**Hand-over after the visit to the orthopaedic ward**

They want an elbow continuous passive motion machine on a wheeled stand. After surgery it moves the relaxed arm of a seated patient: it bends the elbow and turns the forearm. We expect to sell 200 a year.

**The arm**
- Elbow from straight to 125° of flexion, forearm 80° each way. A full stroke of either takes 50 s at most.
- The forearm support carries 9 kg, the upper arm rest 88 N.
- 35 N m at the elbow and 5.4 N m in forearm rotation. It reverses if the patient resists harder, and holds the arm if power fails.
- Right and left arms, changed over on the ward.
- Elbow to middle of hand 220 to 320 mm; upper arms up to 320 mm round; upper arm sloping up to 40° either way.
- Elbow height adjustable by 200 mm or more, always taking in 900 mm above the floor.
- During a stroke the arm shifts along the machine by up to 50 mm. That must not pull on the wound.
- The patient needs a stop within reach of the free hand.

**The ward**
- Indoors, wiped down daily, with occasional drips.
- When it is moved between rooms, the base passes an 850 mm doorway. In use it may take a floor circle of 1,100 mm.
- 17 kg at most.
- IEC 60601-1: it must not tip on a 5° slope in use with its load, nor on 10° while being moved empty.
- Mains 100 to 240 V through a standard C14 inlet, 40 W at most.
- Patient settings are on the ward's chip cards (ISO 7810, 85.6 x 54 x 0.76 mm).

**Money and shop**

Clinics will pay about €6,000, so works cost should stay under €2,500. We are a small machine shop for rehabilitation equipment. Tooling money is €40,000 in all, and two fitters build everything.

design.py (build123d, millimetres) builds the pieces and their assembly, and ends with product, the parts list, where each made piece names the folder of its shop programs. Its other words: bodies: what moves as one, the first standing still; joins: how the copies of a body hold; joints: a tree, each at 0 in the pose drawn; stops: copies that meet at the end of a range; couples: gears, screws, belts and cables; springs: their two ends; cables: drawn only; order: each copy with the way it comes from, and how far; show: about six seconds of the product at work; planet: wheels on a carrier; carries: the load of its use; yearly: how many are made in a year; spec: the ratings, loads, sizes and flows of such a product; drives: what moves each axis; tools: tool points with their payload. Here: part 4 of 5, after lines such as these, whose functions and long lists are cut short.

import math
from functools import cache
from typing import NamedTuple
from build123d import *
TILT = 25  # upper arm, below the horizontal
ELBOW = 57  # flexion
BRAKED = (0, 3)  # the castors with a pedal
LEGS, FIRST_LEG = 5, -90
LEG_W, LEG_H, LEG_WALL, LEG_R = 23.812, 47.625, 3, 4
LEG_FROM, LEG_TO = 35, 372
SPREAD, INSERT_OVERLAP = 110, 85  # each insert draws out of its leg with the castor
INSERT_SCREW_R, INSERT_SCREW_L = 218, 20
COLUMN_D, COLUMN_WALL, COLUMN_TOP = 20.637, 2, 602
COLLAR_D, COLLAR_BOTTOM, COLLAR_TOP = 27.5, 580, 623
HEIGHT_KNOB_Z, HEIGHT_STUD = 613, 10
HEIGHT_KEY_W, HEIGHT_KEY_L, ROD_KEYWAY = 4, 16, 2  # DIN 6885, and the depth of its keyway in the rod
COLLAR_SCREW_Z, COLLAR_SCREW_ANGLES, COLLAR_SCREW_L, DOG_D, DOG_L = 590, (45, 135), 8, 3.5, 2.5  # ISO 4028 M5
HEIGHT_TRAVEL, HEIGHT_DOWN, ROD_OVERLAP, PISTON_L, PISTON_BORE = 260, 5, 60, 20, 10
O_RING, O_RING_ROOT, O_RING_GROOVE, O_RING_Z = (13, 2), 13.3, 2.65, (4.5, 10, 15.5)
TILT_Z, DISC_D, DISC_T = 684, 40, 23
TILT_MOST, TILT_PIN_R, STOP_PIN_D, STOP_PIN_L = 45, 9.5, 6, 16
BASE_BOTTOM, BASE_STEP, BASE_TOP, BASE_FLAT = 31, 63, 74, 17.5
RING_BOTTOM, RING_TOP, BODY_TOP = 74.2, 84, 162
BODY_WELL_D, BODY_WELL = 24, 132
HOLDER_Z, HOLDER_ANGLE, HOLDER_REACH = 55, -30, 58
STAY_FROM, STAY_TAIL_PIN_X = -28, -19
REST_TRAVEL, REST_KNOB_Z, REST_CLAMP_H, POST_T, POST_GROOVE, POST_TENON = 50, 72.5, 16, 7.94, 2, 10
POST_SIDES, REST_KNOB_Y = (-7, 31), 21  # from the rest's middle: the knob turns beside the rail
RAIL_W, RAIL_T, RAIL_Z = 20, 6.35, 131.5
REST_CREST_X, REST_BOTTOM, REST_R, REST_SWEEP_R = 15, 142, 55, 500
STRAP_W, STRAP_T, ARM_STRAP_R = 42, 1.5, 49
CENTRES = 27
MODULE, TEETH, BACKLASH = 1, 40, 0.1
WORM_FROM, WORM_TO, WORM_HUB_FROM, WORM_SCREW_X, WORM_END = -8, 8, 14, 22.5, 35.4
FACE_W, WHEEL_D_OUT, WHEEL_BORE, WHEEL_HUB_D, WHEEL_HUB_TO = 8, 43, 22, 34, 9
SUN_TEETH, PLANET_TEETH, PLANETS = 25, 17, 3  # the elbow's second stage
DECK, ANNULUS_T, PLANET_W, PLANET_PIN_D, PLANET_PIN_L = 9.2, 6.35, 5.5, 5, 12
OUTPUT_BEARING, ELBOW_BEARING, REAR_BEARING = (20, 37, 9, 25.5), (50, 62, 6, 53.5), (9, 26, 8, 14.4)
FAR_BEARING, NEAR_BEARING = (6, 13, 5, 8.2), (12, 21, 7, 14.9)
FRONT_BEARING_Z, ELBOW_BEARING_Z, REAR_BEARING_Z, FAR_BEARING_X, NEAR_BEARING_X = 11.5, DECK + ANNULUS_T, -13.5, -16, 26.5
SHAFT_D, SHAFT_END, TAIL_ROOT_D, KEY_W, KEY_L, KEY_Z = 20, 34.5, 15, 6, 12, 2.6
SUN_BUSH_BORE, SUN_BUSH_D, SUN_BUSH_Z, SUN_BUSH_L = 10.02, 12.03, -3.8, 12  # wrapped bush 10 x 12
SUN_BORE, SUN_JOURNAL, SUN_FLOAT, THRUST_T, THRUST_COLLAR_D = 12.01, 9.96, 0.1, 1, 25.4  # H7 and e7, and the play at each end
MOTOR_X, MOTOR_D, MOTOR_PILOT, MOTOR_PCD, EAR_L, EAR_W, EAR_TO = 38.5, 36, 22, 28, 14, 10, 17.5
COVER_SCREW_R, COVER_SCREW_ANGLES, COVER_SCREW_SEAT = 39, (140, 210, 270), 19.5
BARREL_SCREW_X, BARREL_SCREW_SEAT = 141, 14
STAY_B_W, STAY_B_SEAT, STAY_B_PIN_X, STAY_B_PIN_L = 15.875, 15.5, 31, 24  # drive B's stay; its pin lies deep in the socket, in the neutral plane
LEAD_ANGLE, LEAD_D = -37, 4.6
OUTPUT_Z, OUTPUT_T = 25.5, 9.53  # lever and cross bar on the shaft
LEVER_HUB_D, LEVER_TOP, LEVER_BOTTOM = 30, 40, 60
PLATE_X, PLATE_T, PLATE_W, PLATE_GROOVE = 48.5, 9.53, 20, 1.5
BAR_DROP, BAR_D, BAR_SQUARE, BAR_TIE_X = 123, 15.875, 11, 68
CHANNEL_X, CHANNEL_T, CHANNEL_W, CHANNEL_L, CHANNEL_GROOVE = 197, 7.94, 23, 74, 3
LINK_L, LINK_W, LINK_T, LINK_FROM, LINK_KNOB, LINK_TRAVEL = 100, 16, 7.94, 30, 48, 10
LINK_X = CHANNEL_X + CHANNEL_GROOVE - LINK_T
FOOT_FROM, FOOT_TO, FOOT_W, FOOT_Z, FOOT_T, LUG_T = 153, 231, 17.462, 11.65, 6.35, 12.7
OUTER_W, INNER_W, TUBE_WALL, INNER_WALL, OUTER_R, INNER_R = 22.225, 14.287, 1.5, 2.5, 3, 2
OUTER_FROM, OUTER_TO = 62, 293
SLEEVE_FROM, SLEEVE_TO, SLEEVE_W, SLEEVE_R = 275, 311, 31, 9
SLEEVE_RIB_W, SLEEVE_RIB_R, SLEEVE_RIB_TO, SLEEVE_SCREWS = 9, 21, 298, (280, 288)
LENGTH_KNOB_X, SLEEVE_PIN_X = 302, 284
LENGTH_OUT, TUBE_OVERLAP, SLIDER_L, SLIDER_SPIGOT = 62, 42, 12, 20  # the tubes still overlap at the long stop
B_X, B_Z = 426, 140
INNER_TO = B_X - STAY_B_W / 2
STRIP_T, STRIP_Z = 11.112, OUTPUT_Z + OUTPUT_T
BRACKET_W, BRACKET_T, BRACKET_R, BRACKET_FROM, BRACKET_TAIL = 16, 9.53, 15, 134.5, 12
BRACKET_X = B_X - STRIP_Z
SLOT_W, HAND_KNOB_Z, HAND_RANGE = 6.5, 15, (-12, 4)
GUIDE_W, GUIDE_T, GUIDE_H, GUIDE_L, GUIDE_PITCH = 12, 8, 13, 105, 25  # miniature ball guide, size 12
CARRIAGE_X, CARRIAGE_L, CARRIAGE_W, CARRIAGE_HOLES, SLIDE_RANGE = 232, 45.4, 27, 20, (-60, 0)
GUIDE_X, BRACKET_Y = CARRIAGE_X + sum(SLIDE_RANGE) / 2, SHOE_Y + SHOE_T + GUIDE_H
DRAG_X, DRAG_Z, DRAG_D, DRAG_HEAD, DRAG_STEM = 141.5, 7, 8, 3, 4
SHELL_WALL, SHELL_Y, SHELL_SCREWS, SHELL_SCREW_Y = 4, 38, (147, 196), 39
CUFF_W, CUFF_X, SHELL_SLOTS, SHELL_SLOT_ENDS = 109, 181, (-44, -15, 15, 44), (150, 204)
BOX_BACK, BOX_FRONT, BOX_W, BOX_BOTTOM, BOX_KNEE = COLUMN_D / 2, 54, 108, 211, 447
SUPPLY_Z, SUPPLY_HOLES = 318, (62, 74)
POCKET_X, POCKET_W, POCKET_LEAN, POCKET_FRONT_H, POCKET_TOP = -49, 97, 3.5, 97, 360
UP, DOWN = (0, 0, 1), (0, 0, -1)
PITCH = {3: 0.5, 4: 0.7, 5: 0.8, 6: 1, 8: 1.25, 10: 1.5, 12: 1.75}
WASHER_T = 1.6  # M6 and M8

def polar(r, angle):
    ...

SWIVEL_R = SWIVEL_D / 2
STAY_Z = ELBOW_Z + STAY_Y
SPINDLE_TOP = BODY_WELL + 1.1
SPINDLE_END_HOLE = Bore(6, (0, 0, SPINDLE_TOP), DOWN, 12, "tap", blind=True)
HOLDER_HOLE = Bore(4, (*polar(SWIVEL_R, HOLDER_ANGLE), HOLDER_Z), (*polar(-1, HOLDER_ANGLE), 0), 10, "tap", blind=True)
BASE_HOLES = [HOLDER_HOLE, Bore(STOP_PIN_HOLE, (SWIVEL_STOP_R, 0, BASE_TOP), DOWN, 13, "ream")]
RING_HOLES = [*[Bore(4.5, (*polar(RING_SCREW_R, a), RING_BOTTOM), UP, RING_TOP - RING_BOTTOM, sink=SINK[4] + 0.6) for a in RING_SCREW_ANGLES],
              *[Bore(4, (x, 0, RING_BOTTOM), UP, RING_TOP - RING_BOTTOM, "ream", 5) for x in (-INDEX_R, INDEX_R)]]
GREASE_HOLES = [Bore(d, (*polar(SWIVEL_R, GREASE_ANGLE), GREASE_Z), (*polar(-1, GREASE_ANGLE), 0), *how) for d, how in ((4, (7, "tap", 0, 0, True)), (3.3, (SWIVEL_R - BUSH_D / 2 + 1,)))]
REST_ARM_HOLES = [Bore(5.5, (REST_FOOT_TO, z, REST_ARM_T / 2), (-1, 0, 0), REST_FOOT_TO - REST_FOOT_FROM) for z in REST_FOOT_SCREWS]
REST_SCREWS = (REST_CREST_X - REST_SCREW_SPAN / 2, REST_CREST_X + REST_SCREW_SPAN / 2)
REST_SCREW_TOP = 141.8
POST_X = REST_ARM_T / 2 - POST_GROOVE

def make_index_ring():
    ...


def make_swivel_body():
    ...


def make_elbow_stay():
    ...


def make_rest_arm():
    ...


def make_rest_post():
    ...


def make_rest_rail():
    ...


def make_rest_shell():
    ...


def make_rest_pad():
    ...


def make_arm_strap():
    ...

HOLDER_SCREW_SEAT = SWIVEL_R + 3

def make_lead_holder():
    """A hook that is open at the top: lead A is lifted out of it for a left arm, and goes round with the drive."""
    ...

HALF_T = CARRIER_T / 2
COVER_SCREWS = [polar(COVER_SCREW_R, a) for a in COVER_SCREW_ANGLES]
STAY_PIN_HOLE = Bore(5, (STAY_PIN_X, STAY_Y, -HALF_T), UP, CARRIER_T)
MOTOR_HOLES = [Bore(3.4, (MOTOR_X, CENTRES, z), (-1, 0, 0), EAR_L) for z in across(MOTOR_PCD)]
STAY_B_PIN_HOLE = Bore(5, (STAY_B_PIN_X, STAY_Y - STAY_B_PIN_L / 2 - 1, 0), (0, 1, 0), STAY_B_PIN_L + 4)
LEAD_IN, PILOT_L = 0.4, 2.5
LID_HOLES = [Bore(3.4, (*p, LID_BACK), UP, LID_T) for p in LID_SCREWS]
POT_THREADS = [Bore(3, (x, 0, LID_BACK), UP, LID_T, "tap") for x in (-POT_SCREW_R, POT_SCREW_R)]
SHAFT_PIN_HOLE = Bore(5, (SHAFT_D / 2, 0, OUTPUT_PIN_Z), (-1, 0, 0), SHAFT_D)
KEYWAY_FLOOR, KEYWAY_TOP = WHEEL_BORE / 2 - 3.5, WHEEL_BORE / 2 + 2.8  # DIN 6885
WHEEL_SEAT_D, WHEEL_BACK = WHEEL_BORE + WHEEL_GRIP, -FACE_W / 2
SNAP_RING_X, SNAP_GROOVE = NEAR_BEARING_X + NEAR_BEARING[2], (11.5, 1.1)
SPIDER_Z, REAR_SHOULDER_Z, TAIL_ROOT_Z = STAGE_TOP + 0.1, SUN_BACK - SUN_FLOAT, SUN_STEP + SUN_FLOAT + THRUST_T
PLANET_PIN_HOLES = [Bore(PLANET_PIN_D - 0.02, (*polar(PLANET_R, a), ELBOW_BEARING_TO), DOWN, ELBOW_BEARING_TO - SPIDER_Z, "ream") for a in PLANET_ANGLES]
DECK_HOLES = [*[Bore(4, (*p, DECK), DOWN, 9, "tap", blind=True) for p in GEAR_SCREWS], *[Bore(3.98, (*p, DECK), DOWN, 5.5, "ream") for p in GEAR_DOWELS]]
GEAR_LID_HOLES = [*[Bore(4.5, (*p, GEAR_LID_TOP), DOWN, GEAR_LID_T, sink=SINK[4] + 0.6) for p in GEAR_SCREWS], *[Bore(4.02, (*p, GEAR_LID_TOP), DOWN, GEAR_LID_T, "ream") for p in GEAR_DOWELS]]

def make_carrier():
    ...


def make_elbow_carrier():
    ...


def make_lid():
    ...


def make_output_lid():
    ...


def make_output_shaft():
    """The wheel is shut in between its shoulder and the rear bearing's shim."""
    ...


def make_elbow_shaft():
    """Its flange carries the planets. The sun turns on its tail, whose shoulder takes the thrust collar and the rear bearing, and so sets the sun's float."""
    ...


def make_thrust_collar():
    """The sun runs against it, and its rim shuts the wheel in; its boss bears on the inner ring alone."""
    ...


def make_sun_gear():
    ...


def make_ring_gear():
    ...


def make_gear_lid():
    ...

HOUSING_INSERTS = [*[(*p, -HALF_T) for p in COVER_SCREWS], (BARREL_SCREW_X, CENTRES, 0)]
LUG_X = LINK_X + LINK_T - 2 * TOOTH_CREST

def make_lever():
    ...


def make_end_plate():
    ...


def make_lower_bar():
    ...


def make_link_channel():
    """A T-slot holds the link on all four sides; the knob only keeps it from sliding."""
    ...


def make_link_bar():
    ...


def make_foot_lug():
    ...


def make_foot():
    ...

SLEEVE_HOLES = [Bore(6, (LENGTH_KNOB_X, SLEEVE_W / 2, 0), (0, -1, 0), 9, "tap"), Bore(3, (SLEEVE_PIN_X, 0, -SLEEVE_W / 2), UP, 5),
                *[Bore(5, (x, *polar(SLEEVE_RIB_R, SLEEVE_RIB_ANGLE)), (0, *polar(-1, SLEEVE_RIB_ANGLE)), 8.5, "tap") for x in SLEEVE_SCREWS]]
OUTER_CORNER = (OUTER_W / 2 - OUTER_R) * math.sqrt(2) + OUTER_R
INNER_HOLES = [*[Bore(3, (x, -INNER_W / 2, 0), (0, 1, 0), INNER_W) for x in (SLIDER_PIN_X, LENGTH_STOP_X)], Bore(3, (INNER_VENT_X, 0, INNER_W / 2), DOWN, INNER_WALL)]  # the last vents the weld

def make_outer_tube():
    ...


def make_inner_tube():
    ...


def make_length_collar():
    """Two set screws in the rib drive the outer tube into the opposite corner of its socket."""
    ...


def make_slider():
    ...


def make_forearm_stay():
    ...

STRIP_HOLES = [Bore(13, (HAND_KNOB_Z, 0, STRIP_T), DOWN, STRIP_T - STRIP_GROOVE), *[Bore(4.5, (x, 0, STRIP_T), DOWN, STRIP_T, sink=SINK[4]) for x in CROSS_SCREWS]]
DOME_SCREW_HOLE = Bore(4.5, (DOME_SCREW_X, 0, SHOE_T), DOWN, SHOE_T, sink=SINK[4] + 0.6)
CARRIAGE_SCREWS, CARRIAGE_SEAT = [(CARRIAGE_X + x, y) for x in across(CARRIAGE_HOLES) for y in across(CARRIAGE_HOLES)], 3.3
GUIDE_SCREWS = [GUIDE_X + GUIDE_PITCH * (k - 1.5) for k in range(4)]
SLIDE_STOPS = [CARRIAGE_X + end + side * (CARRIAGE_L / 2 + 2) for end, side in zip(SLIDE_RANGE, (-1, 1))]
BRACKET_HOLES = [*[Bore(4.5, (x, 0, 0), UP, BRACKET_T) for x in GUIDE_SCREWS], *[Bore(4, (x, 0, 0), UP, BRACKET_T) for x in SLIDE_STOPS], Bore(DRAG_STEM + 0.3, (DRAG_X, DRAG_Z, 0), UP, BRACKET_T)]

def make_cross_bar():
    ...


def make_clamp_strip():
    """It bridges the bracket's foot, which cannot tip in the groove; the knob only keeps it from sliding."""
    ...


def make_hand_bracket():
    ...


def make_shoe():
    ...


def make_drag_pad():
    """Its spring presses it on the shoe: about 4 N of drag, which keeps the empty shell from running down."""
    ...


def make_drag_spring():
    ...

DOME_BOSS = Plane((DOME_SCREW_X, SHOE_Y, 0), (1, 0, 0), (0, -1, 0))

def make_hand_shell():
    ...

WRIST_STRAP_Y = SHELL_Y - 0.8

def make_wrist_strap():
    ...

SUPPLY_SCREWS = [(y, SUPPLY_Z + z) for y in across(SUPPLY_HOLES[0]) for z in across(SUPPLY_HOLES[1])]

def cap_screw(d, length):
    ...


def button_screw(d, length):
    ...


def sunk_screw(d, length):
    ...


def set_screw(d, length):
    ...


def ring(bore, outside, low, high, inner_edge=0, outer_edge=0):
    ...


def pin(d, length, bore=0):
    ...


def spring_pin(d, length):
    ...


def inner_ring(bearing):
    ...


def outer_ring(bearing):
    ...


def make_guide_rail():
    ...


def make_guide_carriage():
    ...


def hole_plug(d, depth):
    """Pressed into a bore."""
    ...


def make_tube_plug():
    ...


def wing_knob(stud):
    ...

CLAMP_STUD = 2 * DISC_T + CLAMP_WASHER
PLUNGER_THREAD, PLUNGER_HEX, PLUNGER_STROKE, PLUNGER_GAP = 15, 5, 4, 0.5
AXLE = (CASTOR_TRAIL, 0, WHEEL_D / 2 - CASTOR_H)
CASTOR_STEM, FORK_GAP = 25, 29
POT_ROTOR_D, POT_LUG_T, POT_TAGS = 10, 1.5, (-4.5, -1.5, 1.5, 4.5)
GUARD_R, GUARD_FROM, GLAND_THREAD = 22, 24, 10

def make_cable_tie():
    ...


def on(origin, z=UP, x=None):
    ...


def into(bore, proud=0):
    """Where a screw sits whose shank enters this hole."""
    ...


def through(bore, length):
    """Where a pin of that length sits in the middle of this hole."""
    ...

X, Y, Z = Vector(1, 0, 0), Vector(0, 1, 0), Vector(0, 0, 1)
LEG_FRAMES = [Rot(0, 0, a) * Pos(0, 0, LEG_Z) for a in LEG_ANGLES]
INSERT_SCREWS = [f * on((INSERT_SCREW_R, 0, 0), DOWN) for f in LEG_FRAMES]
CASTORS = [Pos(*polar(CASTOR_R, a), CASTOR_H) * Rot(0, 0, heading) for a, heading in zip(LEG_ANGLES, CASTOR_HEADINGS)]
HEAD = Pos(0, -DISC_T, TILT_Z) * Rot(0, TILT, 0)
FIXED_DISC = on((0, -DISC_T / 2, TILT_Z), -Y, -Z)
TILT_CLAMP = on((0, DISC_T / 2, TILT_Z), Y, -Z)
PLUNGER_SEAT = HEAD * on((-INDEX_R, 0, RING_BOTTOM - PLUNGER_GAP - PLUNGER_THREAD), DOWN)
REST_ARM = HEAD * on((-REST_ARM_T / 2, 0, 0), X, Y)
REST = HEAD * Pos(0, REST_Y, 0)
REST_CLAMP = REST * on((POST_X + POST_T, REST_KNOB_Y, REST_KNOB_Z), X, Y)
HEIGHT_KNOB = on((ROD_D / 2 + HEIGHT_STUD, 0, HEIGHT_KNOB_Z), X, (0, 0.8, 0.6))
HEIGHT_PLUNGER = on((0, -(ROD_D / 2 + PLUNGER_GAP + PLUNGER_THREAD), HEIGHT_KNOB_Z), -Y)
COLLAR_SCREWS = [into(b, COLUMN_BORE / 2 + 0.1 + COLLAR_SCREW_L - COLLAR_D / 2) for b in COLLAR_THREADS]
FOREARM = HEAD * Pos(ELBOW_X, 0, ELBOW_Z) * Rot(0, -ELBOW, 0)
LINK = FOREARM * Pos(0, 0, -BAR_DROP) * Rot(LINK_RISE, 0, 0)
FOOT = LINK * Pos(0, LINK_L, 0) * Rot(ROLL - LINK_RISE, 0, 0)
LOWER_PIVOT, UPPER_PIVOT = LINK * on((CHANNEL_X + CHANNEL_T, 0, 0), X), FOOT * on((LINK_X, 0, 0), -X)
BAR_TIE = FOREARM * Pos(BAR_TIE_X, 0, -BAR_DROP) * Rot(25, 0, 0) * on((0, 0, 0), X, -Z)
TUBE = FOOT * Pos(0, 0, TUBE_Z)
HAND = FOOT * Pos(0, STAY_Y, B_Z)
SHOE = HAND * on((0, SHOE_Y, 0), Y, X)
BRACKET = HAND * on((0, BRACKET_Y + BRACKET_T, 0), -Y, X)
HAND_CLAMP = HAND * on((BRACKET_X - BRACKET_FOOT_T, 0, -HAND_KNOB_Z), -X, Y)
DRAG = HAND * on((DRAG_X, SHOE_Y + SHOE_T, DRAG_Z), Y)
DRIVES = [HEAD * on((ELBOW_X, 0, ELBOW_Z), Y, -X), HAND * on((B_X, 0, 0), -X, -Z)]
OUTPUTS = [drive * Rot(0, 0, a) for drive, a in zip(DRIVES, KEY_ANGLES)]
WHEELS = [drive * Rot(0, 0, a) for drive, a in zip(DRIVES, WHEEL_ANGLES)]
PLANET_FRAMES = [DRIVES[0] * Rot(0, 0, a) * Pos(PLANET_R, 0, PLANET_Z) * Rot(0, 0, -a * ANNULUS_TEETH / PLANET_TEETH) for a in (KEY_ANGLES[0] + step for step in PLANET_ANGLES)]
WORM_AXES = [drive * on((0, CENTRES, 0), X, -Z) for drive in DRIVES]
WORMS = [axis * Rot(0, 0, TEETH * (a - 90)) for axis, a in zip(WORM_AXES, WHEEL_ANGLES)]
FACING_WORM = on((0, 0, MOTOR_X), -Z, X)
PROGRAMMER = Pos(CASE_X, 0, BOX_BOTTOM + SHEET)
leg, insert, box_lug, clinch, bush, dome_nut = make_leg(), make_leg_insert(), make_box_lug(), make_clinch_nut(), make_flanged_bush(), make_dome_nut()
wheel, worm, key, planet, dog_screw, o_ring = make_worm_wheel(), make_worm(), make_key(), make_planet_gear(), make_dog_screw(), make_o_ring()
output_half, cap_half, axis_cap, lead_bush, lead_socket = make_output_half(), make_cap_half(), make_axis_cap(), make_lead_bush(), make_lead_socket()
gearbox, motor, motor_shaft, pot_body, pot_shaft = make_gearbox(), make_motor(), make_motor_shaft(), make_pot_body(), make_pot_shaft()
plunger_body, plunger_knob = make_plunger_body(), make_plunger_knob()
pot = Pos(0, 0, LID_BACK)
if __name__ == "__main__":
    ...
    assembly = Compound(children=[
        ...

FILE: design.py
        HEAD * into(BASE_HOLES[1], 1 - BASE_HOLES[1].depth) * pin(STOP_PIN_D, STOP_PIN_L),  # Swivel stop pin-1
        *[seat * plunger_body for seat in (PLUNGER_SEAT, HEIGHT_PLUNGER)],  # Plunger body
        *[seat * plunger_knob for seat in (PLUNGER_SEAT, HEIGHT_PLUNGER)],  # Plunger knob
        HEAD * Pos(0, 0, HOLDER_Z) * make_lead_holder(),  # Lead holder-1
        HEAD * into(HOLDER_HOLE, HOLDER_SCREW_SEAT - SWIVEL_R) * button_screw(4, 10),  # Holder screw-1
        HEAD * make_index_ring(),  # Index ring-1
        *[HEAD * into(b, -0.3) * sunk_screw(4, 20) for b in RING_HOLES[:3]],  # Ring screw
        HEAD * make_swivel_body(),  # Swivel body-1
        HEAD * into(GREASE_HOLES[0], -0.3) * set_screw(4, 5),  # Grease screw-1
        *[HEAD * place * bush for place in (Pos(0, 0, BASE_TOP), on((0, 0, BODY_WELL + 1), DOWN))],  # Swivel bush
        HEAD * Pos(0, 0, SPINDLE_TOP) * ring(6.4, 18, 0, 1.6),  # Spindle washer-1
        HEAD * into(SPINDLE_END_HOLE, 1.6) * button_screw(6, 12),  # Spindle screw-1
        HEAD * Pos(0, 0, BODY_TOP) * hole_plug(BODY_WELL_D, 2.5),  # Swivel plug-1
        HEAD * on((0, 0, STAY_Z), X, Z) * make_elbow_stay(),  # Elbow stay-1
        HEAD * on((STAY_TAIL_PIN_X, 0, BODY_TOP - 0.5), DOWN) * spring_pin(5, 24),  # Stay pin-1
        REST_ARM * make_rest_arm(),  # Rest arm-1
        *[REST_ARM * into(b) * cap_screw(5, 45) for b in REST_ARM_HOLES],  # Rest arm screw
        REST * on((POST_X, 0, 0), X, Y) * make_rest_post(),  # Rest post-1
        REST_CLAMP * ring(6.4, 12, 0, WASHER_T),  # Rest washer-1
        REST_CLAMP * Pos(0, 0, WASHER_T) * wing_knob(16),  # Rest knob-1
        REST * Pos(0, 0, RAIL_Z) * make_rest_rail(),  # Rest rail-1
        REST * make_rest_shell(),  # Rest shell-1
        *[REST * Pos(x, 0, REST_SCREW_TOP) * sunk_screw(5, 16) for x in REST_SCREWS],  # Rest screw
        *[REST * on((x, 0, RAIL_Z), DOWN) * dome_nut for x in REST_SCREWS],  # Rest nut
        REST * make_rest_pad(),  # Rest pad-1
        REST * Pos(REST_CREST_X, 0, REST_BOTTOM - STRAP_T) * make_arm_strap(),  # Arm strap-1

        DRIVES[0] * make_elbow_carrier(),  # Elbow carrier-1
        DRIVES[1] * make_carrier(),  # Carrier-1
        DRIVES[0] * through(STAY_PIN_HOLE, 20) * spring_pin(5, 20),  # Carrier pin-1
        DRIVES[1] * through(STAY_B_PIN_HOLE, STAY_B_PIN_L) * spring_pin(5, STAY_B_PIN_L),  # Stay pin-2
        *[w * worm for w in WORMS],  # Worm
        *[w * on((7, 0, WORM_SCREW_X), X) * set_screw(4, 4) for w in WORMS],  # Worm screw
        *[w * Pos(0, 0, FAR_BEARING_X) * inner_ring(FAR_BEARING) for w in WORM_AXES],  # Far inner ring
        *[w * Pos(0, 0, FAR_BEARING_X) * outer_ring(FAR_BEARING) for w in WORM_AXES],  # Far outer ring
        *[w * Pos(0, 0, NEAR_BEARING_X) * inner_ring(NEAR_BEARING) for w in WORM_AXES],  # Near inner ring
        *[w * Pos(0, 0, NEAR_BEARING_X) * outer_ring(NEAR_BEARING) for w in WORM_AXES],  # Near outer ring
        *[w * Pos(0, 0, SNAP_RING_X) * ring(SNAP_GROOVE[0], 14.1, 0, 1) for w in WORMS],  # Snap ring
        *[w * ring(16, 20.9, SNAP_RING_X, MOTOR_X - PILOT_L) for w in WORM_AXES],  # Shim
        *[w * FACING_WORM * gearbox for w in WORM_AXES],  # Gearbox
        *[w * FACING_WORM * motor for w in WORM_AXES],  # Motor
        *[w * FACING_WORM * motor_shaft for w in WORMS],  # Motor shaft
        *[d * on((MOTOR_X - EAR_L, *b.at[1:]), -X) * button_screw(3, 20) for d in DRIVES for b in MOTOR_HOLES],  # Motor screw
        *[w * wheel for w in WHEELS],  # Worm wheel
        *[w * on((KEYWAY_FLOOR, 0, KEY_Z), X, Z) * key for w in WHEELS],  # Key
        WHEELS[0] * make_sun_gear(),  # Sun gear-1
        WHEELS[0] * Pos(0, 0, SUN_BUSH_Z) * ring(SUN_BUSH_BORE, SUN_BUSH_D, 0, SUN_BUSH_L, 0.2, 0.3),  # Sun bush-1
        DRIVES[0] * ring(SUN_JOURNAL + 0.2, TAIL_ROOT_D, TAIL_ROOT_Z - THRUST_T, TAIL_ROOT_Z),  # Thrust washer-1
        DRIVES[0] * make_thrust_collar(),  # Thrust collar-1
        *[p * planet for p in PLANET_FRAMES],  # Planet gear
        *[OUTPUTS[0] * on(Vector(b.at) - 0.15 * Z, DOWN) * pin(PLANET_PIN_D, PLANET_PIN_L) for b in PLANET_PIN_HOLES],  # Planet pin
        DRIVES[0] * Pos(0, 0, DECK) * make_ring_gear(),  # Ring gear-1
        DRIVES[0] * make_gear_lid(),  # Gear lid-1
        *[DRIVES[0] * Pos(*b.at[:2], DECK - b.depth) * pin(4, 16) for b in DECK_HOLES[3:]],  # Gear dowel
        *[DRIVES[0] * into(b, -0.3) * sunk_screw(4, 20) for b in GEAR_LID_HOLES[:3]],  # Gear screw
        OUTPUTS[0] * make_elbow_shaft(),  # Elbow shaft-1
        DRIVES[0] * Pos(0, 0, ELBOW_BEARING_Z) * inner_ring(ELBOW_BEARING),  # Elbow inner ring-1
        DRIVES[0] * Pos(0, 0, ELBOW_BEARING_Z) * outer_ring(ELBOW_BEARING),  # Elbow outer ring-1
        OUTPUTS[1] * make_output_shaft(),  # Output shaft-1
        *[DRIVES[1] * Pos(0, 0, z) * inner_ring(OUTPUT_BEARING) for z in (FRONT_BEARING_Z, REAR_BEARING_Z)],  # Output inner ring
        *[DRIVES[1] * Pos(0, 0, z) * outer_ring(OUTPUT_BEARING) for z in (FRONT_BEARING_Z, REAR_BEARING_Z)],  # Output outer ring

        DRIVES[1] * ring(SHAFT_D + 0.1, 25, REAR_BEARING_Z + OUTPUT_BEARING[2], WHEEL_BACK),  # Wheel shim-1
        DRIVES[0] * Pos(0, 0, REAR_BEARING_Z) * inner_ring(REAR_BEARING),  # Rear inner ring-1
        DRIVES[0] * Pos(0, 0, REAR_BEARING_Z) * outer_ring(REAR_BEARING),  # Rear outer ring-1
        DRIVES[0] * make_lid(),  # Lid-1
        DRIVES[1] * make_output_lid(),  # Output lid-1
        *[d * into(b) * cap_screw(3, 10) for d in DRIVES for b in LID_HOLES],  # Lid screw
        *[d * pot * pot_body for d in DRIVES],  # Potentiometer
        *[o * pot * pot_shaft for o in OUTPUTS],  # Potentiometer shaft
        *[d * into(b, POT_LUG_T) * cap_screw(3, 5) for d in DRIVES for b in POT_THREADS],  # Potentiometer screw
        *[d * Rot(0, 0, -64) * on((33, 0, -HALF_T), DOWN, X) * lead_socket for d in DRIVES],  # Lead socket
        *[d * on((0, 0, 0), (*polar(1, LEAD_ANGLE), 0)) * lead_bush for d in DRIVES],  # Lead bush
        *[d * output_half for d in DRIVES],  # Output half
        *[d * cap_half for d in DRIVES],  # Cap half
        *[d * Pos(*p) * ring(3, 4, -5, 0) for d in DRIVES for p in HOUSING_INSERTS],  # Housing insert
        *[d * Pos(*p, COVER_SCREW_SEAT) * cap_screw(3, 35) for d in DRIVES for p in COVER_SCREWS],  # Housing screw
        *[d * Pos(BARREL_SCREW_X, CENTRES, BARREL_SCREW_SEAT) * cap_screw(3, 20) for d in DRIVES],  # Barrel screw
        *[d * axis_cap for d in DRIVES],  # Axis cap
        *[o * through(SHAFT_PIN_HOLE, LEVER_HUB_D) * spring_pin(5, LEVER_HUB_D) for o in OUTPUTS],  # Output pin

        OUTPUTS[0] * Pos(0, 0, OUTPUT_Z) * make_lever(),  # Lever-1
        FOREARM * on((PLATE_X, 0, 0), X, Y) * make_end_plate(),  # End plate-1
        FOREARM * on((0, 0, -BAR_DROP), X, Y) * make_lower_bar(),  # Lower bar-1
        BAR_TIE * make_cable_tie(),  # Cable tie-1
        LINK * on((CHANNEL_X, 0, 0), X, Y) * make_link_channel(),  # Link channel-1
        LINK * on((LINK_X, 0, 0), X, Y) * make_link_bar(),  # Link bar-1
        LINK * on((CHANNEL_X + CHANNEL_T, LINK_KNOB, 0), X, (0, 0.5, 0.87)) * wing_knob(12),  # Link knob-1
        *[p * ring(8.4, 16, 0, WASHER_T) for p in (LOWER_PIVOT, UPPER_PIVOT)],  # Pivot washer
        *[p * Pos(0, 0, WASHER_T) * button_screw(8, 20) for p in (LOWER_PIVOT, UPPER_PIVOT)],  # Pivot screw
        FOOT * on((LUG_X + LUG_T, 0, 0), -X, -Y) * make_foot_lug(),  # Foot lug-1
        FOOT * Pos(0, 0, FOOT_Z) * make_foot(),  # Foot-1
        TUBE * make_outer_tube(),  # Outer tube-1
        TUBE * on((OUTER_FROM, 0, 0), -X, Y) * make_tube_plug(),  # Tube plug-1
        TUBE * make_length_collar(),  # Length collar-1
        *[TUBE * into(b, OUTER_CORNER + 6 - SLEEVE_RIB_R) * set_screw(5, 6) for b in SLEEVE_HOLES[2:]],  # Rib screw
        TUBE * on(SLEEVE_HOLES[1].at) * spring_pin(3, 6),  # Collar pin-1
        TUBE * on((LENGTH_KNOB_X, INNER_W / 2 + 10, 0), Y, X) * wing_knob(10),  # Length knob-1
        TUBE * make_inner_tube(),  # Inner tube-1
        TUBE * make_slider(),  # Slider-1
        TUBE * through(INNER_HOLES[0], 14) * spring_pin(3, 14),  # Slider pin-1
        TUBE * through(INNER_HOLES[1], 18) * spring_pin(3, 18),  # Length stop pin-1
        FOOT * Pos(B_X, 0, 0) * make_forearm_stay(),  # Forearm stay-1

        DRIVES[1] * Pos(0, 0, OUTPUT_Z) * make_cross_bar(),  # Cross bar-1
        DRIVES[1] * Pos(0, 0, STRIP_Z) * make_clamp_strip(),  # Clamp strip-1
        *[DRIVES[1] * Pos(0, 0, STRIP_Z) * into(b) * sunk_screw(4, 20) for b in STRIP_HOLES[1:]],  # Strip screw
        BRACKET * make_hand_bracket(),  # Hand bracket-1
        HAND_CLAMP * ring(6.4, 12, 0, WASHER_T),  # Hand washer-1
        HAND_CLAMP * Pos(0, 0, WASHER_T) * wing_knob(16),  # Hand knob-1
        BRACKET * Pos(GUIDE_X, 0, BRACKET_T) * make_guide_rail(),  # Guide rail-1
        *[BRACKET * into(b) * button_screw(4, 14) for b in BRACKET_HOLES[:4]],  # Guide screw
        *[BRACKET * Pos(x, 0, 0) * spring_pin(4, 20) for x in SLIDE_STOPS],  # Slide stop pin
        BRACKET * Pos(CARRIAGE_X, 0, BRACKET_T) * make_guide_carriage(),  # Guide carriage-1
        SHOE * make_shoe(),  # Shoe-1
        *[SHOE * on((*p, CARRIAGE_SEAT), DOWN) * cap_screw(3, 6) for p in CARRIAGE_SCREWS],  # Carriage screw
        DRAG * make_drag_pad(),  # Drag pad-1
        DRAG * Pos(0, 0, DRAG_HEAD) * make_drag_spring(),  # Drag spring-1
        HAND * make_hand_shell(),  # Hand shell-1
        *[HAND * on((x, SHELL_SCREW_Y, 0), -Y) * sunk_screw(4, 10) for x in SHELL_SCREWS],  # Shell screw
        HAND * on(DOME_BOSS.origin, Y) * ring(4, 5, -8, 0),  # Dome insert-1
        SHOE * into(DOME_SCREW_HOLE, -0.3) * sunk_screw(4, 12),  # Dome screw-1
        HAND * on((CUFF_X, WRIST_STRAP_Y, 0), -Y, X) * make_wrist_strap(),  # Wrist strap-1
    ])


# ================================================================ product
def xyz(v):
    return [round(c, 4) for c in Vector(v)]


def at(frame, *point):
    return xyz((frame * Pos(*point)).position)


def way(frame, direction):
    return xyz((frame * Pos(Vector(direction))).position - frame.position)


def one(*names, k=1):
    return [f"{name}-{k}" for name in names]


def several(name, count, k=1):
    """The k-th set of count copies."""
    return [f"{name}-{count * (k - 1) + n + 1}" for n in range(count)]


def made(name, material, finish):
    return {"folder": name.lower().replace(" ", "_").replace("-", "_"), "material": material, "finish": finish}


def bought(name, finish, material, grams=None, threads=()):
    entry = {"bought": name, "finish": finish, "material": material, "grams": grams, "threads": list(threads)}
    return {key: value for key, value in entry.items() if value}


def thread(male, d, start, end, pitch=None):
    return {"male": male, "d": d, "pitch": pitch or PITCH[d], "from": list(start), "to": list(end)}


ALU, ALU_TUBE, ALU_SHEET, STAINLESS, TURNED_STAINLESS = "aluminium 6061-T6", "aluminium 6063-T6", "aluminium 5052-H32", "stainless steel 304", "stainless steel 303"
STEEL, SHEET_STEEL, FRAME_STEEL, GEAR_STEEL = "mild steel S235", "steel DC01", "structural steel S355", "case-hardening steel 16MnCr5"
ALLOY_STEEL, SHAFT_STEEL = "alloy steel 42CrMo4", "stainless steel 420"  # both bought quenched and tempered
PLATED = (FRAME_STEEL, "chrome")
SILVER, PALE, BLUE, BLACK, GREY_LEAD = "#b9babd paint", "#d4d5d6 paint", "#3f7fc4 plastic", "black plastic", "#c6c6c6 plastic"
MADE = {
    "Hub": ("aluminium A356", "black paint"), "Leg": (STEEL, SILVER), "Leg insert": ("acetal (POM)", BLACK),
    "Column": (FRAME_STEEL, SILVER), "Column plug": (STEEL, "steel"), "Height collar": (STEEL, "black paint"), "Column rod": (ALLOY_STEEL, "chrome"), "Piston": ("acetal (POM)", "white plastic"),
    "Fixed disc": (FRAME_STEEL, PALE), "Tilting disc": (FRAME_STEEL, PALE), "Spindle": (ALLOY_STEEL, "chrome"), "Column spring": ("spring steel", "steel"), "Inner spring": ("spring steel", "steel"),
    "Swivel base": (ALU, "aluminium"), "Index ring": (TURNED_STAINLESS, "stainless steel"), "Swivel body": (ALU, "aluminium"), "Lead holder": ("PA12", BLACK),
    "Elbow stay": (SHAFT_STEEL, "stainless steel"), "Rest arm": (STAINLESS, "stainless steel"), "Rest post": (STAINLESS, "stainless steel"), "Rest rail": (STAINLESS, "stainless steel"),
    "Rest shell": ("PA12", "#b4b4b4 paint"), "Rest pad": ("foam", "#c4c4c4 rubber"), "Arm strap": ("fabric", "#dedede fabric"),
    "Carrier": (ALU, "aluminium"), "Elbow carrier": (ALU, "aluminium"), "Lid": (ALU, "aluminium"), "Output lid": (ALU, "aluminium"), "Gear lid": (ALU, "aluminium"), "Worm": (GEAR_STEEL, "steel"),
    "Sun gear": (GEAR_STEEL, "steel"), "Planet gear": (GEAR_STEEL, "steel"), "Ring gear": (ALLOY_STEEL, "steel"), "Elbow shaft": (ALLOY_STEEL, "steel"), "Thrust collar": ("phosphor bronze", "bronze"),
    "Output shaft": (SHAFT_STEEL, "stainless steel"), "Output half": ("ABS", BLUE), "Cap half": ("ABS", BLUE), "Axis cap": ("PA12", "#dfe2e6 paint"),
    "Lever": PLATED, "End plate": PLATED, "Lower bar": PLATED, "Link channel": PLATED, "Link bar": PLATED, "Foot lug": PLATED, "Foot": PLATED,
    "Outer tube": PLATED, "Inner tube": PLATED, "Length collar": (ALU, "black paint"), "Slider": ("PA12", "white plastic"), "Forearm stay": PLATED,
    "Cross bar": PLATED, "Clamp strip": PLATED, "Hand bracket": PLATED, "Shoe": (ALU, "aluminium"), "Drag pad": ("PA12", "white plastic"), "Drag spring": ("spring steel", "steel"),
    "Hand shell": ("ABS", "#e9e9e9 plastic"), "Wrist strap": ("fabric", "#dedede fabric"),
    "Box tray": (SHEET_STEEL, "#c9cacc paint"), "Box front": (SHEET_STEEL, "#c9cacc paint"), "Pocket": (SHEET_STEEL, "#c9cacc paint"), "Box lug": (STEEL, "#c9cacc paint"),
    "Box seal": ("foam", "#c4c4c4 rubber"), "Motor board": ("FR4", "green plastic"),
    "Programmer case": (ALU_TUBE, "#ececec paint"), "Card cap": ("PA12", BLACK), "Cord cap": ("PA12", BLACK), "Programmer board": ("FR4", "green plastic"),
}
# The plungers, the dome nuts, and the worm, motor, gear, potentiometer, spindle, piston, collar, rib, ring, strip, guide and carriage screws go in with medium thread locker.
# Both gear rooms are packed with synthetic (polyglycol) worm gear grease, NLGI 1. Each shim is chosen in steps of 0.05 so that the gearbox just clamps the near bearing.
STANDARD = {
    "ISO4762 M6x16": ["Leg screw"], "ISO4762 M10x20": ["Column bolt"], "ISO4762 M5x45": ["Rest arm screw"],
    "ISO4762 M3x5": ["Potentiometer screw"], "ISO4762 M3x6": ["Carriage screw"], "ISO4762 M3x10": ["Lid screw"], "ISO4762 M3x20": ["Barrel screw"], "ISO4762 M3x35": ["Housing screw"],
    "ISO7380 M3x4": ["Supply screw"], "ISO7380 M3x6": ["Front screw", "Pocket screw", "Board screw"], "ISO7380 M3x8": ["Socket screw", "Clip screw"], "ISO7380 M3x20": ["Motor screw"],
    "ISO7380 M4x10": ["Holder screw"], "ISO7380 M4x14": ["Guide screw"], "ISO7380 M5x10": ["Piston screw"], f"ISO7380 M5x{INSERT_SCREW_L}": ["Insert screw"], "ISO7380 M6x12": ["Spindle screw"], "ISO7380 M8x20": ["Pivot screw"],
    "ISO10642 M4x10": ["Shell screw"], "ISO10642 M4x12": ["Dome screw"], "ISO10642 M4x20": ["Ring screw", "Strip screw", "Gear screw"], "ISO10642 M5x16": ["Rest screw"],
    "ISO4026 M4x4": ["Worm screw"], "ISO4026 M4x5": ["Grease screw"], "ISO4026 M5x6": ["Rib screw"], "TAPPING 2.9x9.5": ["Case screw"], "ISO2338 4x16": ["Gear dowel"], "ORING 13x2": ["Piston ring"],
    "ISO7089 M3": ["Supply washer"], "ISO7089 M6": ["Hand washer", "Rest washer"], "ISO7089 M8": ["Pivot washer"], "ISO10511 M4": ["Earth nut"], "DIN1587 M5": ["Rest nut"],
    "CLINCH M3": ["Tray nut", "Pocket nut", "Socket nut"], "STANDOFF M3x8": ["Standoff"], "STUD M4x12": ["Earth stud"], "INSERT M3x5": ["Housing insert"], "INSERT M4x8": ["Dome insert"],
    **{f"BEARING {size}": [f"{name} inner ring", f"{name} outer ring"] for name, size in (("Rear", 629), ("Far", 686))},
}
BRIGHT_SCREWS = ["Shell screw", "Leg screw", "Pivot screw", "Strip screw", "Guide screw", "Clip screw"]
CASTOR = "swivel castor 75 x 25, stem M10 x 25, 50 kg"
GEAR_MOTOR = "planetary gear motor 36 mm, 24 V, 110 rpm, 1.5 N m"
BALL_GUIDE = f"profile rail and carriage miniature 12, long, rail {GUIDE_L} tapped M4 from below"
STOP_SWITCH = "miniature push switch, normally closed, 50 mA, with a round key cap"
POTENTIOMETER = "conductive plastic potentiometer 2 x 5 k, two tracks, 340 degrees, hollow shaft 6 mm with flat"
PLUNGER = f"index plunger M8 x 1, pin 4, travel {PLUNGER_STROKE}, spring-loaded"
CLAMPING_LEVER = f"adjustable clamping lever M8 x {CLAMP_STUD}, lever 63 mm"
MAINS_INLET = "IEC C14 inlet with two-pole switch and two fuses T2A, 250 V"
MAINS_CORD = "mains cord 3 x 0.75, CEE 7/7 plug to IEC C13 connector"
UNITS = {
    "Castor stem": bought(CASTOR, "zinc steel", STEEL, 55, [thread(True, 10, (0, 0, 0), (0, 0, CASTOR_STEM))]), "Castor fork": bought(CASTOR, "zinc steel", STEEL, 160),
    "Castor tyre": bought(CASTOR, "#8d8f96 rubber", "rubber", 45), "Castor centre": bought(CASTOR, "#4a4b50 plastic", "PP", 60), "Castor pedal": bought(CASTOR, BLACK, "PA6", 12),
    **{name: bought(f"wing knob M6 x {stud}", BLACK, "PA6", 8, [thread(True, 6, (0, 0, 0), (0, 0, -stud))]) for name, stud in (("Length knob", 10), ("Link knob", 12), ("Hand knob", 16), ("Rest knob", 16))},
    "Height knob": bought(f"wing knob M6 x {HEIGHT_STUD} with brass tip", BLACK, "PA6", 8, [thread(True, 6, (0, 0, 0), (0, 0, -HEIGHT_STUD))]),
    "Collar screw": bought(f"set screw with dog point ISO 4028 M5 x {COLLAR_SCREW_L}", "blackened steel", "hardened steel", threads=[thread(True, 5, (0, 0, 0), (0, 0, DOG_L - COLLAR_SCREW_L))]),
    "Height key": bought(f"square-ended parallel key DIN6885 B {HEIGHT_KEY_W} x {HEIGHT_KEY_W} x {HEIGHT_KEY_L}", "steel", "steel C45"),
    "Tilt lever": bought(CLAMPING_LEVER, "black paint", "zinc", 62), "Tilt stud": bought(CLAMPING_LEVER, "zinc steel", "bolt steel 23MnB4", 26, [thread(True, 8, (0, 0, 0), (0, 0, -CLAMP_STUD))]),
    "Plunger body": bought(PLUNGER, "blackened steel", STEEL, 6, [thread(True, 8, (0, 0, 0), (0, 0, -PLUNGER_THREAD), 1)]),
    "Plunger knob": bought(PLUNGER, BLACK, "steel pin with a PA6 knob", 6),
    "Gearbox": bought(GEAR_MOTOR, "steel", STEEL, 182, [thread(False, 3, (*polar(MOTOR_PCD / 2, a), 0), (*polar(MOTOR_PCD / 2, a), -7)) for a in range(0, 360, 90)]),
    "Motor": bought(GEAR_MOTOR, "zinc steel", STEEL, 215), "Motor shaft": bought(GEAR_MOTOR, "steel", STEEL, 11),
    "Potentiometer": bought(POTENTIOMETER, "blue plastic", "PA6", 5), "Potentiometer shaft": bought(POTENTIOMETER, "white plastic", "acetal (POM)", 1),
    "Worm wheel": bought(f"throated worm wheel, module {MODULE}, {TEETH} teeth, single start, bronze CuSn12, bore {WHEEL_BORE} H7 with keyway", "bronze", "phosphor bronze"),
    "Guide rail": bought(BALL_GUIDE, "ground steel", "hardened stainless steel", 68, [thread(False, 4, (x - GUIDE_X, 0, 0), (x - GUIDE_X, 0, 5.5)) for x in GUIDE_SCREWS]),
    "Guide carriage": bought(BALL_GUIDE, "steel", "hardened stainless steel", 54, [thread(False, 3, (x - CARRIAGE_X, y, GUIDE_H), (x - CARRIAGE_X, y, GUIDE_H - 3.5)) for x, y in CARRIAGE_SCREWS]),
    "Supply": bought("enclosed medical power supply, 100-240 V AC to 24 V DC 2.2 A, 50 W, 99 x 82 x 30", "aluminium", ALU_SHEET, 230, [thread(False, 3, (y, z - SUPPLY_Z, 0), (y, z - SUPPLY_Z, 2)) for y, z in SUPPLY_SCREWS]),
    "Inlet": bought(MAINS_INLET, BLACK, "PA6 V0", 28), "Rocker": bought(MAINS_INLET, BLACK, "PA6 V0", 2),
    "Cord connector": bought(MAINS_CORD, "#a9a9ab plastic", "PVC", 25), "Mains plug": bought(MAINS_CORD, "#a9a9ab plastic", "PVC", 45),
    **{f"Motor {part}{suffix}": bought(f"{kind}, 7 poles, 10 A, coding {code}, 21 x 21 insert", "zinc", "zinc", grams)
       for part, kind, grams in (("socket", "latched panel socket", 40), ("plug", "hooded cable plug", 55)) for suffix, code in (("", "A"), (" B", "B"))},
    "Programmer socket": bought("GX12 panel socket, 5 poles, 5 A", "chrome", "zinc", 6, [thread(True, 12, (0, 0, 0), (0, 0, -9), 1)]),
    "Programmer socket nut": bought("panel nut M12 x 1", "chrome", "brass C360", 2, [thread(False, 12, (0, 0, 0), (0, 0, 2.5), 1)]), "Programmer plug": bought("GX12 cable plug, 5 poles, 5 A", "chrome", "zinc", 12),
    "Spiral gland": bought("spiral cable gland M12 x 1.5", BLACK, "PA6", 7, [thread(True, 12, (0, 0, 0), (0, 0, -GLAND_THREAD), 1.5)]),
    "Gland nut": bought("lock nut M12 x 1.5", BLACK, "PA6", 1, [thread(False, 12, (0, 0, 0), (0, 0, 3), 1.5)]),
    "Stop switch": bought(STOP_SWITCH, BLACK, "PA6"), "Stop key": bought(STOP_SWITCH, "red plastic", "ABS"),
    "Keypad": bought("membrane keypad, 8 keys, with window", "#d9dde2 plastic", "PET", 8), "Display": bought("graphic LCD module 128 x 64, 5 V", "dark grey plastic", "glass", 20),
    "Card reader": bought("chip card reader, 8 contacts, for ISO 7816 cards", BLACK, "PA6", 9), "Chip card": bought("memory chip card, ISO 7810 ID-1", "white plastic", "PVC", 5),
    "Lead socket": bought("keyed wire-to-wire plug and socket, 6 poles, 3 A", "white plastic", "PA6", 2), "Lead bush": bought("strain relief bush 9 mm for a 4.6 mm lead", "black rubber", "rubber"),
    "Lead clip": bought("twin cable clip for 4.6 mm leads", BLACK, "PA6", threads=[thread(False, 3, (0, -4.5, 0), (0, 4.5, 0))]),  # its screw draws it tight on both leads
    "Lead tie": bought("cable band 10 mm wide", BLACK, "PA6"), "Cable tie": bought("ratchet lead strap 3.6 x 140, nylon", "white plastic", "PA6"),
    "Swivel plug": bought(f"hole plug {BODY_WELL_D} mm", "grey plastic", "LDPE"), "Tube plug": bought("square tube plug 22 mm", "grey plastic", "LDPE"),
    "Swivel bush": bought("flanged plain bush 14 x 16 x 12", "bronze", "sintered bronze"), "Key": bought(f"round-ended parallel key DIN6885 A {KEY_W} x {KEY_W} x {KEY_L}", "steel", "steel C45"),
    "Shim": bought("shim ring 16 x 21 x 2.5", "steel", "spring steel"), "Snap ring": bought("flat snap ring SW 12 x 1", "blackened steel", "spring steel"),
    "Sun bush": bought("wrapped composite bush 10 x 12 x 12", "bronze", "steel, bronze and PTFE"), "Thrust washer": bought(f"thrust washer 10 x {TAIL_ROOT_D} x {THRUST_T}", "bronze", "sintered bronze"),
    "Wheel shim": bought("shim ring 20 x 25 x 0.5", "steel", "spring steel"),
    "Planet pin": bought(f"hardened dowel pin {PLANET_PIN_D} m6 x {PLANET_PIN_L}, steel, ISO 8734", "ground steel", "hardened steel, 60 HRC"),
    "Piston washer": bought("large washer ISO 7093 M5", "stainless steel", STAINLESS), "Spindle washer": bought("large washer ISO 7093 M6", "stainless steel", STAINLESS), "Tilt washer": bought("heavy washer DIN 7349 M8", "stainless steel", STAINLESS),
    **{f"{name} stop pin": bought(f"hardened dowel pin {STOP_PIN_D} m6 x {STOP_PIN_L}, steel, ISO 8734", "ground steel", "hardened steel, 60 HRC") for name in ("Tilt", "Swivel")},
    **{f"{name} {part} ring": bought(size, "steel", "bearing steel 100Cr6")
       for name, size in (("Near", "double-row angular contact ball bearing 3801-2RS, 12 x 21 x 7"), ("Elbow", "thin-section ball bearing 6710-2RS, 50 x 62 x 6"),
                          ("Output", "deep groove ball bearing 6904-2RS, 20 x 37 x 9")) for part in ("inner", "outer")},
    "Earth terminal": bought("ring terminal M4", "tin", "copper"),
    **{name: bought(f"spring pin ISO 8752 {size}", "stainless steel", "stainless spring steel 301")
       for name, size in (("Rod stop pin", "3 x 16"), ("Stay pin", "5 x 24"), ("Carrier pin", "5 x 20"), ("Output pin", "5 x 30"), ("Slider pin", "3 x 14"), ("Collar pin", "3 x 6"), ("Key pin", "3 x 6"),
                          ("Length stop pin", "3 x 18"), ("Slide stop pin", "4 x 20"))},
}
PIECES = {**{name: made(name, *entry) for name, entry in MADE.items()}, **{name: {"bought": size} for size, names in STANDARD.items() for name in names}, **UNITS}
for screw in BRIGHT_SCREWS:
    PIECES[screw]["finish"] = "stainless steel"
CARRIERS, SHAFTS, LIDS, STAY_PINS = one("Elbow carrier", "Carrier"), one("Elbow shaft", "Output shaft"), one("Lid", "Output lid"), ("Carrier pin-1", "Stay pin-2")
FRONT_BEARINGS, REAR_BEARINGS = ("Elbow", "Output"), (("Rear", 1), ("Output", 2))


def bearing(name, n):
    return one(f"{name} inner ring", f"{name} outer ring", k=n)


def drive_fixed(k):
    return [CARRIERS[k - 1], LIDS[k - 1], STAY_PINS[k - 1], f"{FRONT_BEARINGS[k - 1]} outer ring-1", bearing(*REAR_BEARINGS[k - 1])[1],
            *one("Far outer ring", "Near outer ring", "Shim", "Gearbox", "Motor", "Potentiometer", "Lead socket", "Lead bush", "Output half", "Cap half", "Barrel screw", "Axis cap", k=k),
            *several("Motor screw", 2, k), *several("Potentiometer screw", 2, k), *several("Lid screw", 3, k), *several("Housing insert", 4, k), *several("Housing screw", 3, k)]


def drive_worm(k):
    return one("Worm", "Worm screw", "Far inner ring", "Near inner ring", "Snap ring", "Motor shaft", k=k)


def drive_output(k):
    return [SHAFTS[k - 1], f"{FRONT_BEARINGS[k - 1]} inner ring-1", bearing(*REAR_BEARINGS[k - 1])[0], *one("Potentiometer shaft", "Output pin", k=k)]


FIVE = range(1, LEGS + 1)
PEDALS = {k + 1: [f"Castor pedal-{n + 1}"] for n, k in enumerate(BRAKED)}
BODIES = {
    "stand": ["Hub-1"],
    **{f"insert {k}": one("Leg insert", "Castor stem", k=k) for k in FIVE},
    **{f"insert screw {k}": [f"Insert screw-{k}"] for k in FIVE},
    **{f"castor {k}": one("Castor fork", k=k) + PEDALS.get(k, []) for k in FIVE},
    **{f"wheel {k}": one("Castor tyre", "Castor centre", k=k) for k in FIVE},
    "programmer": one("Programmer case", "Card cap", "Cord cap", "Programmer board", "Display", "Card reader", "Chip card", "Keypad", "Stop switch", "Stop key", "Spiral gland", "Gland nut") + several("Case screw", 4),
    "collar": one("Height collar", "Height key", "Key pin") + ["Plunger body-2"],
    **{f"collar screw {k}": [f"Collar screw-{k}"] for k in (1, 2)},
    "height knob": ["Height knob-1"],
    "height plunger": ["Plunger knob-2"],
    "rod": one("Column rod", "Rod stop pin", "Piston", "Piston washer", "Piston screw", "Fixed disc") + several("Piston ring", len(O_RING_Z)),
    "head": [*one("Tilting disc", "Spindle", "Swivel base", "Swivel stop pin", "Plunger body", "Lead holder", "Holder screw", "Spindle washer", "Spindle screw"), *several("Tilt stop pin", 2),
             *one("Rest arm", "Rest washer", "Rest knob"), *several("Rest arm screw", 2)],
    "rest": [*one("Rest post", "Rest rail", "Rest shell", "Rest pad", "Arm strap"), *several("Rest screw", 2), *several("Rest nut", 2)],
    "tilt lever": one("Tilt lever", "Tilt stud", "Tilt washer"),
    "plunger": ["Plunger knob-1"],
    "upper arm": [*one("Index ring", "Swivel body", "Grease screw", "Swivel plug", "Elbow stay", "Stay pin"), *several("Ring screw", 3), *several("Swivel bush", 2), *drive_fixed(1),
                  *one("Ring gear", "Gear lid"), *several("Gear dowel", 2), *several("Gear screw", 3)],
    "worm A": drive_worm(1),
    "sun": one("Sun gear", "Sun bush", "Key", "Worm wheel"),
    **{f"planet {k + 1}": [f"Planet gear-{k + 1}"] for k in range(PLANETS)},
    "lever": drive_output(1) + several("Planet pin", PLANETS) + one("Thrust washer", "Thrust collar", "Lever", "End plate", "Lower bar", "Cable tie"),
    "lower screw": one("Pivot screw", "Pivot washer"),
    "channel": ["Link channel-1"],
    "link": one("Link bar", "Link knob"),
    "upper screw": one("Pivot screw", "Pivot washer", k=2),
    "forearm": [*one("Foot", "Foot lug", "Outer tube", "Tube plug", "Length collar", "Collar pin", "Length knob"), *several("Rib screw", 2)],
    "extension": one("Inner tube", "Slider", "Slider pin", "Length stop pin", "Forearm stay") + drive_fixed(2),
    "worm B": drive_worm(2),
    "cross bar": drive_output(2) + one("Key", "Worm wheel", k=2) + one("Wheel shim", "Cross bar", "Clamp strip", "Hand knob", "Hand washer") + several("Strip screw", 2),
    "bracket": one("Hand bracket", "Guide rail", "Drag pad", "Drag spring") + several("Guide screw", 4) + several("Slide stop pin", 2),
    "shell": one("Guide carriage", "Shoe", "Hand shell", "Dome insert", "Dome screw", "Wrist strap") + several("Carriage screw", 4) + several("Shell screw", 2),
}


def joined(how, *pairs):
    """Pairs of copies; one side may be a list."""
    return [[copy, other, how] for first, other in pairs for copy in ([first] if isinstance(first, str) else first)]


def drive_joins(k):
    carrier, shaft, (worm, cap_half), front = CARRIERS[k - 1], SHAFTS[k - 1], one("Worm", "Cap half", k=k), FRONT_BEARINGS[k - 1]
    rear_inner, rear_outer = bearing(*REAR_BEARINGS[k - 1])
    return [*joined("press", ([STAY_PINS[k - 1], *one("Far outer ring", "Near outer ring", k=k)], carrier), (f"{front} outer ring-1", ("Gear lid-1", carrier)[k - 1]), (rear_outer, LIDS[k - 1]),
                    (one("Far inner ring", "Near inner ring", k=k), worm), (one("Output pin", "Potentiometer shaft", k=k) + [f"{front} inner ring-1", rear_inner], shaft),
                    (one("Worm wheel", "Key", k=k), ("Sun gear-1", shaft)[k - 1])),
            *joined("press", (several("Housing insert", 4, k), cap_half)),  # knurled, and set in with heat
            *joined("snap", (f"Axis cap-{k}", cap_half), (f"Snap ring-{k}", worm)),
            *joined("glue", (f"Lead socket-{k}", carrier))]  # on a foam pad


JOINS = [
    *joined("weld", ("Rest rail-1", "Rest post-1"), (one("Lever", "Lower bar"), "End plate-1"), (one("Foot lug", "Outer tube"), "Foot-1"),
            ("Forearm stay-1", "Inner tube-1"), (several("Box lug", 2), "Box tray-1"), (several("Box lug", 2), "Column-1")),  # TIG
    *joined("solder", ("Fixed disc-1", "Column rod-1"), ("Tilting disc-1", "Spindle-1")),  # silver brazed by torch, Ag 56 at 660 C, too cool to harden the steel; the sockets carry the moment
    *joined("braze", ("Column plug-1", "Column-1")),
    *joined("press", ("Rod stop pin-1", "Column rod-1"), ("Key pin-1", "Height collar-1"), (several("Tilt stop pin", 2), "Tilting disc-1"), ("Swivel stop pin-1", "Swivel base-1"), (several("Swivel bush", 2) + ["Stay pin-1"], "Swivel body-1"),
            (one("Inner tube", "Slider"), "Slider pin-1"), (one("Outer tube", "Length collar"), "Collar pin-1"), ("Length stop pin-1", "Inner tube-1"), (several("Slide stop pin", 2), "Hand bracket-1"),
            ("Sun bush-1", "Sun gear-1"), (several("Planet pin", PLANETS), "Elbow shaft-1"), (several("Gear dowel", 2), "Elbow carrier-1"), ("Stop key-1", "Stop switch-1")),
    *joined("press", ("Swivel plug-1", "Swivel body-1"), ("Tube plug-1", "Outer tube-1")),
    *joined("press", (several("Tray nut", 4) + several("Standoff", 4) + ["Earth stud-1"], "Box tray-1"), (several("Pocket nut", 4), "Pocket-1"),
            (several("Socket nut", 4) + ["Earth stud-2"], "Box front-1")),  # self-clinching: the sheet flows into their groove
    *joined("press", ("Cord connector-1", "Inlet-1"), ("Chip card-1", "Card reader-1")),  # pushed in by hand and held by the contacts
    *joined("press", ("Motor plug-1", "Motor socket-1"), ("Motor plug B-1", "Motor socket B-1"), ("Programmer plug-1", "Programmer socket-1")),  # plugged, and held by a latch or a ring nut
    *joined("press", ("Dome insert-1", "Hand shell-1")),  # knurled, and set in with heat
    *joined("snap", ("Inlet-1", "Box front-1")),
    *joined("tie", ("Cable tie-1", "Lower bar-1")),  # drawn tight through its ratchet
    *joined("glue", ("Keypad-1", "Programmer case-1"), ("Box seal-1", "Box front-1")),
    *joined("glue", (one("Rest pad", "Arm strap"), "Rest shell-1")),  # on stuck-on hook tape, so they peel off for washing
    *joined("tie", ("Wrist strap-1", "Hand shell-1")),  # through two slots, and closed on itself with hook tape
    *joined("solder", (one("Display", "Card reader", "Stop switch"), "Programmer board-1")),
    *drive_joins(1), *drive_joins(2),
]


def joint(name, kind, fixed, moves, frame, axis, span=None, **more):
    return {"name": name, "type": kind, "on": fixed, "moves": moves, "at": at(frame), "axis": way(frame, axis), **({"range": span} if span else {}), **more}


def toothed(name, fixed, moves, frame, axis, span, teeth, screw):
    """Face teeth: with their screw undone by one turn they lift apart along the axis, and turn."""
    return joint(name, "turn-slide", fixed, moves, frame, axis, {"slide": [0, TEETH_LIFT], "turn": span}, holds_by=one(*teeth), after={screw: 360, f"{name}.slide": TEETH_LIFT})


def clamp_screw(name, fixed, frame, engaged, d=8):
    return joint(name, "screw", fixed, name, frame, Z, [0, 360 * math.ceil(engaged / PITCH[d])], pitch=PITCH[d], comes_out=True)


ELBOW_RANGE, FOREARM_TURN = (-5 - ELBOW, 140 - ELBOW), 90
LENGTH_IN = INNER_TO - SLEEVE_TO

TEETH_LIFT = 1.1
TILT_RANGE, UPPER_PIVOT_RANGE = [TILT - TILT_MOST, TILT + TILT_MOST], [-211, 8.5]
# With the link one tooth lower than drawn, axis B crosses axis A; with the rest lowered by the arm's radius, less 7, so does the upper arm.
# For a left arm: lift lead A out of its holder, swing drive A round, tilt the other way, throw the link over, and turn the hand bracket round in its groove.
JOINTS = [
    # Each insert is drawn out with a key when the stand is set up, and its screw goes into the leg's outer hole.
    *[joint(f"spread {k}", "slide", "stand", f"insert {k}", LEG_FRAMES[k - 1] * Pos(LEG_TO, 0, LEG_H / 2), X, [0, SPREAD], comes_out=True,
            holds_by=one("Insert screw", "Leg", k=k), after={f"insert screw {k}": 360 * INSERT_SCREW_L / PITCH[5]}) for k in FIVE],
    *[clamp_screw(f"insert screw {k}", f"insert {k}", INSERT_SCREWS[k - 1], INSERT_SCREW_L, 5) for k in FIVE],
    *[joint(f"swivel {k}", "hinge", f"insert {k}", f"castor {k}", CASTORS[k - 1], Z) for k in FIVE],
    *[joint(f"roll {k}", "hinge", f"castor {k}", f"wheel {k}", CASTORS[k - 1] * Pos(AXLE), Y) for k in FIVE],
    joint("programmer", "slide", "stand", "programmer", PROGRAMMER, Z, [0, POCKET_TOP - BOX_BOTTOM], loose=True),
    joint("heading", "hinge", "stand", "collar", Pos(0, 0, COLUMN_TOP), Z, [-180, 180], holds_by=["Collar screw-1", "Column-1"], after={f"collar screw {k}": 3 * 360 for k in (1, 2)}),  # in quarter turns
    *[clamp_screw(f"collar screw {k}", "collar", place, 5, 5) for k, place in enumerate(COLLAR_SCREWS, 1)],
    joint("height", "slide", "collar", "rod", Pos(0, 0, COLLAR_TOP), Z, [-HEIGHT_DOWN, HEIGHT_TRAVEL - HEIGHT_DOWN], holds_by=["Plunger knob-2", "Column rod-1"], after={"height plunger": PLUNGER_STROKE, "height knob": 360}),
    joint("height plunger", "slide", "collar", "height plunger", HEIGHT_PLUNGER, Z, [0, PLUNGER_STROKE], holds_by=["Plunger knob-2", "Plunger body-2"]),  # by the spring inside it
    clamp_screw("height knob", "collar", HEIGHT_KNOB, 8, 6),
    toothed("tilt", "rod", "head", FIXED_DISC, Z, TILT_RANGE, ("Tilting disc", "Fixed disc"), "tilt lever"),
    clamp_screw("tilt lever", "head", TILT_CLAMP, DISC_T),
    joint("rest height", "slide", "head", "rest", REST * Pos(POST_X, REST_KNOB_Y, REST_KNOB_Z), Z, [-REST_TRAVEL, 0], holds_by=["Rest washer-1", "Rest post-1"]),
    joint("plunger", "slide", "head", "plunger", PLUNGER_SEAT, Z, [0, PLUNGER_STROKE], holds_by=["Plunger knob-1", "Plunger body-1"]),  # by the spring inside it
    joint("side change", "hinge", "head", "upper arm", HEAD * Pos(0, 0, BASE_TOP), -Z, [0, 180], holds_by=["Plunger knob-1", "Index ring-1"], after={"plunger": PLUNGER_STROKE}),
    joint("elbow", "hinge", "upper arm", "lever", DRIVES[0], -Z, list(ELBOW_RANGE)),
    joint("sun", "hinge", "upper arm", "sun", DRIVES[0], -Z),
    *[joint(f"planet {k}", "hinge", "lever", f"planet {k}", frame, -Z) for k, frame in enumerate(PLANET_FRAMES, 1)],
    joint("worm A", "hinge", "upper arm", "worm A", WORM_AXES[0], Z),
    toothed("lower pivot", "lever", "channel", LINK * Pos(CHANNEL_X, 0, 0), X, [-180, 180], ("Link channel", "Lower bar"), "lower screw"),
    clamp_screw("lower screw", "lever", LOWER_PIVOT, 12),
    joint("link length", "slide", "channel", "link", LINK * Pos(CHANNEL_X, LINK_KNOB, 0), Y, [-LINK_TRAVEL, LINK_TRAVEL], holds_by=["Link knob-1", "Link channel-1"]),
    toothed("upper pivot", "link", "forearm", FOOT * Pos(LUG_X, 0, 0), X, UPPER_PIVOT_RANGE, ("Foot lug", "Link bar"), "upper screw"),
    clamp_screw("upper screw", "forearm", UPPER_PIVOT, 12),
    joint("forearm length", "slide", "forearm", "extension", TUBE * Pos(OUTER_TO, 0, 0), X, [-LENGTH_IN, LENGTH_OUT], holds_by=["Length knob-1", "Inner tube-1"]),
    joint("forearm turn", "hinge", "extension", "cross bar", DRIVES[1], Z, [-FOREARM_TURN, FOREARM_TURN]),
    joint("worm B", "hinge", "extension", "worm B", WORM_AXES[1], Z),
    joint("hand offset", "slide", "cross bar", "bracket", HAND * Pos(BRACKET_X, 0, 0), Y, list(HAND_RANGE), holds_by=["Hand washer-1", "Hand bracket-1"]),
    # The pad only holds the empty shell; the patient's arm slides it.
    joint("compensation", "slide", "bracket", "shell", BRACKET * Pos(CARRIAGE_X, 0, BRACKET_T + GUIDE_T / 2), X, list(SLIDE_RANGE), holds_by=["Drag pad-1", "Shoe-1"]),
]
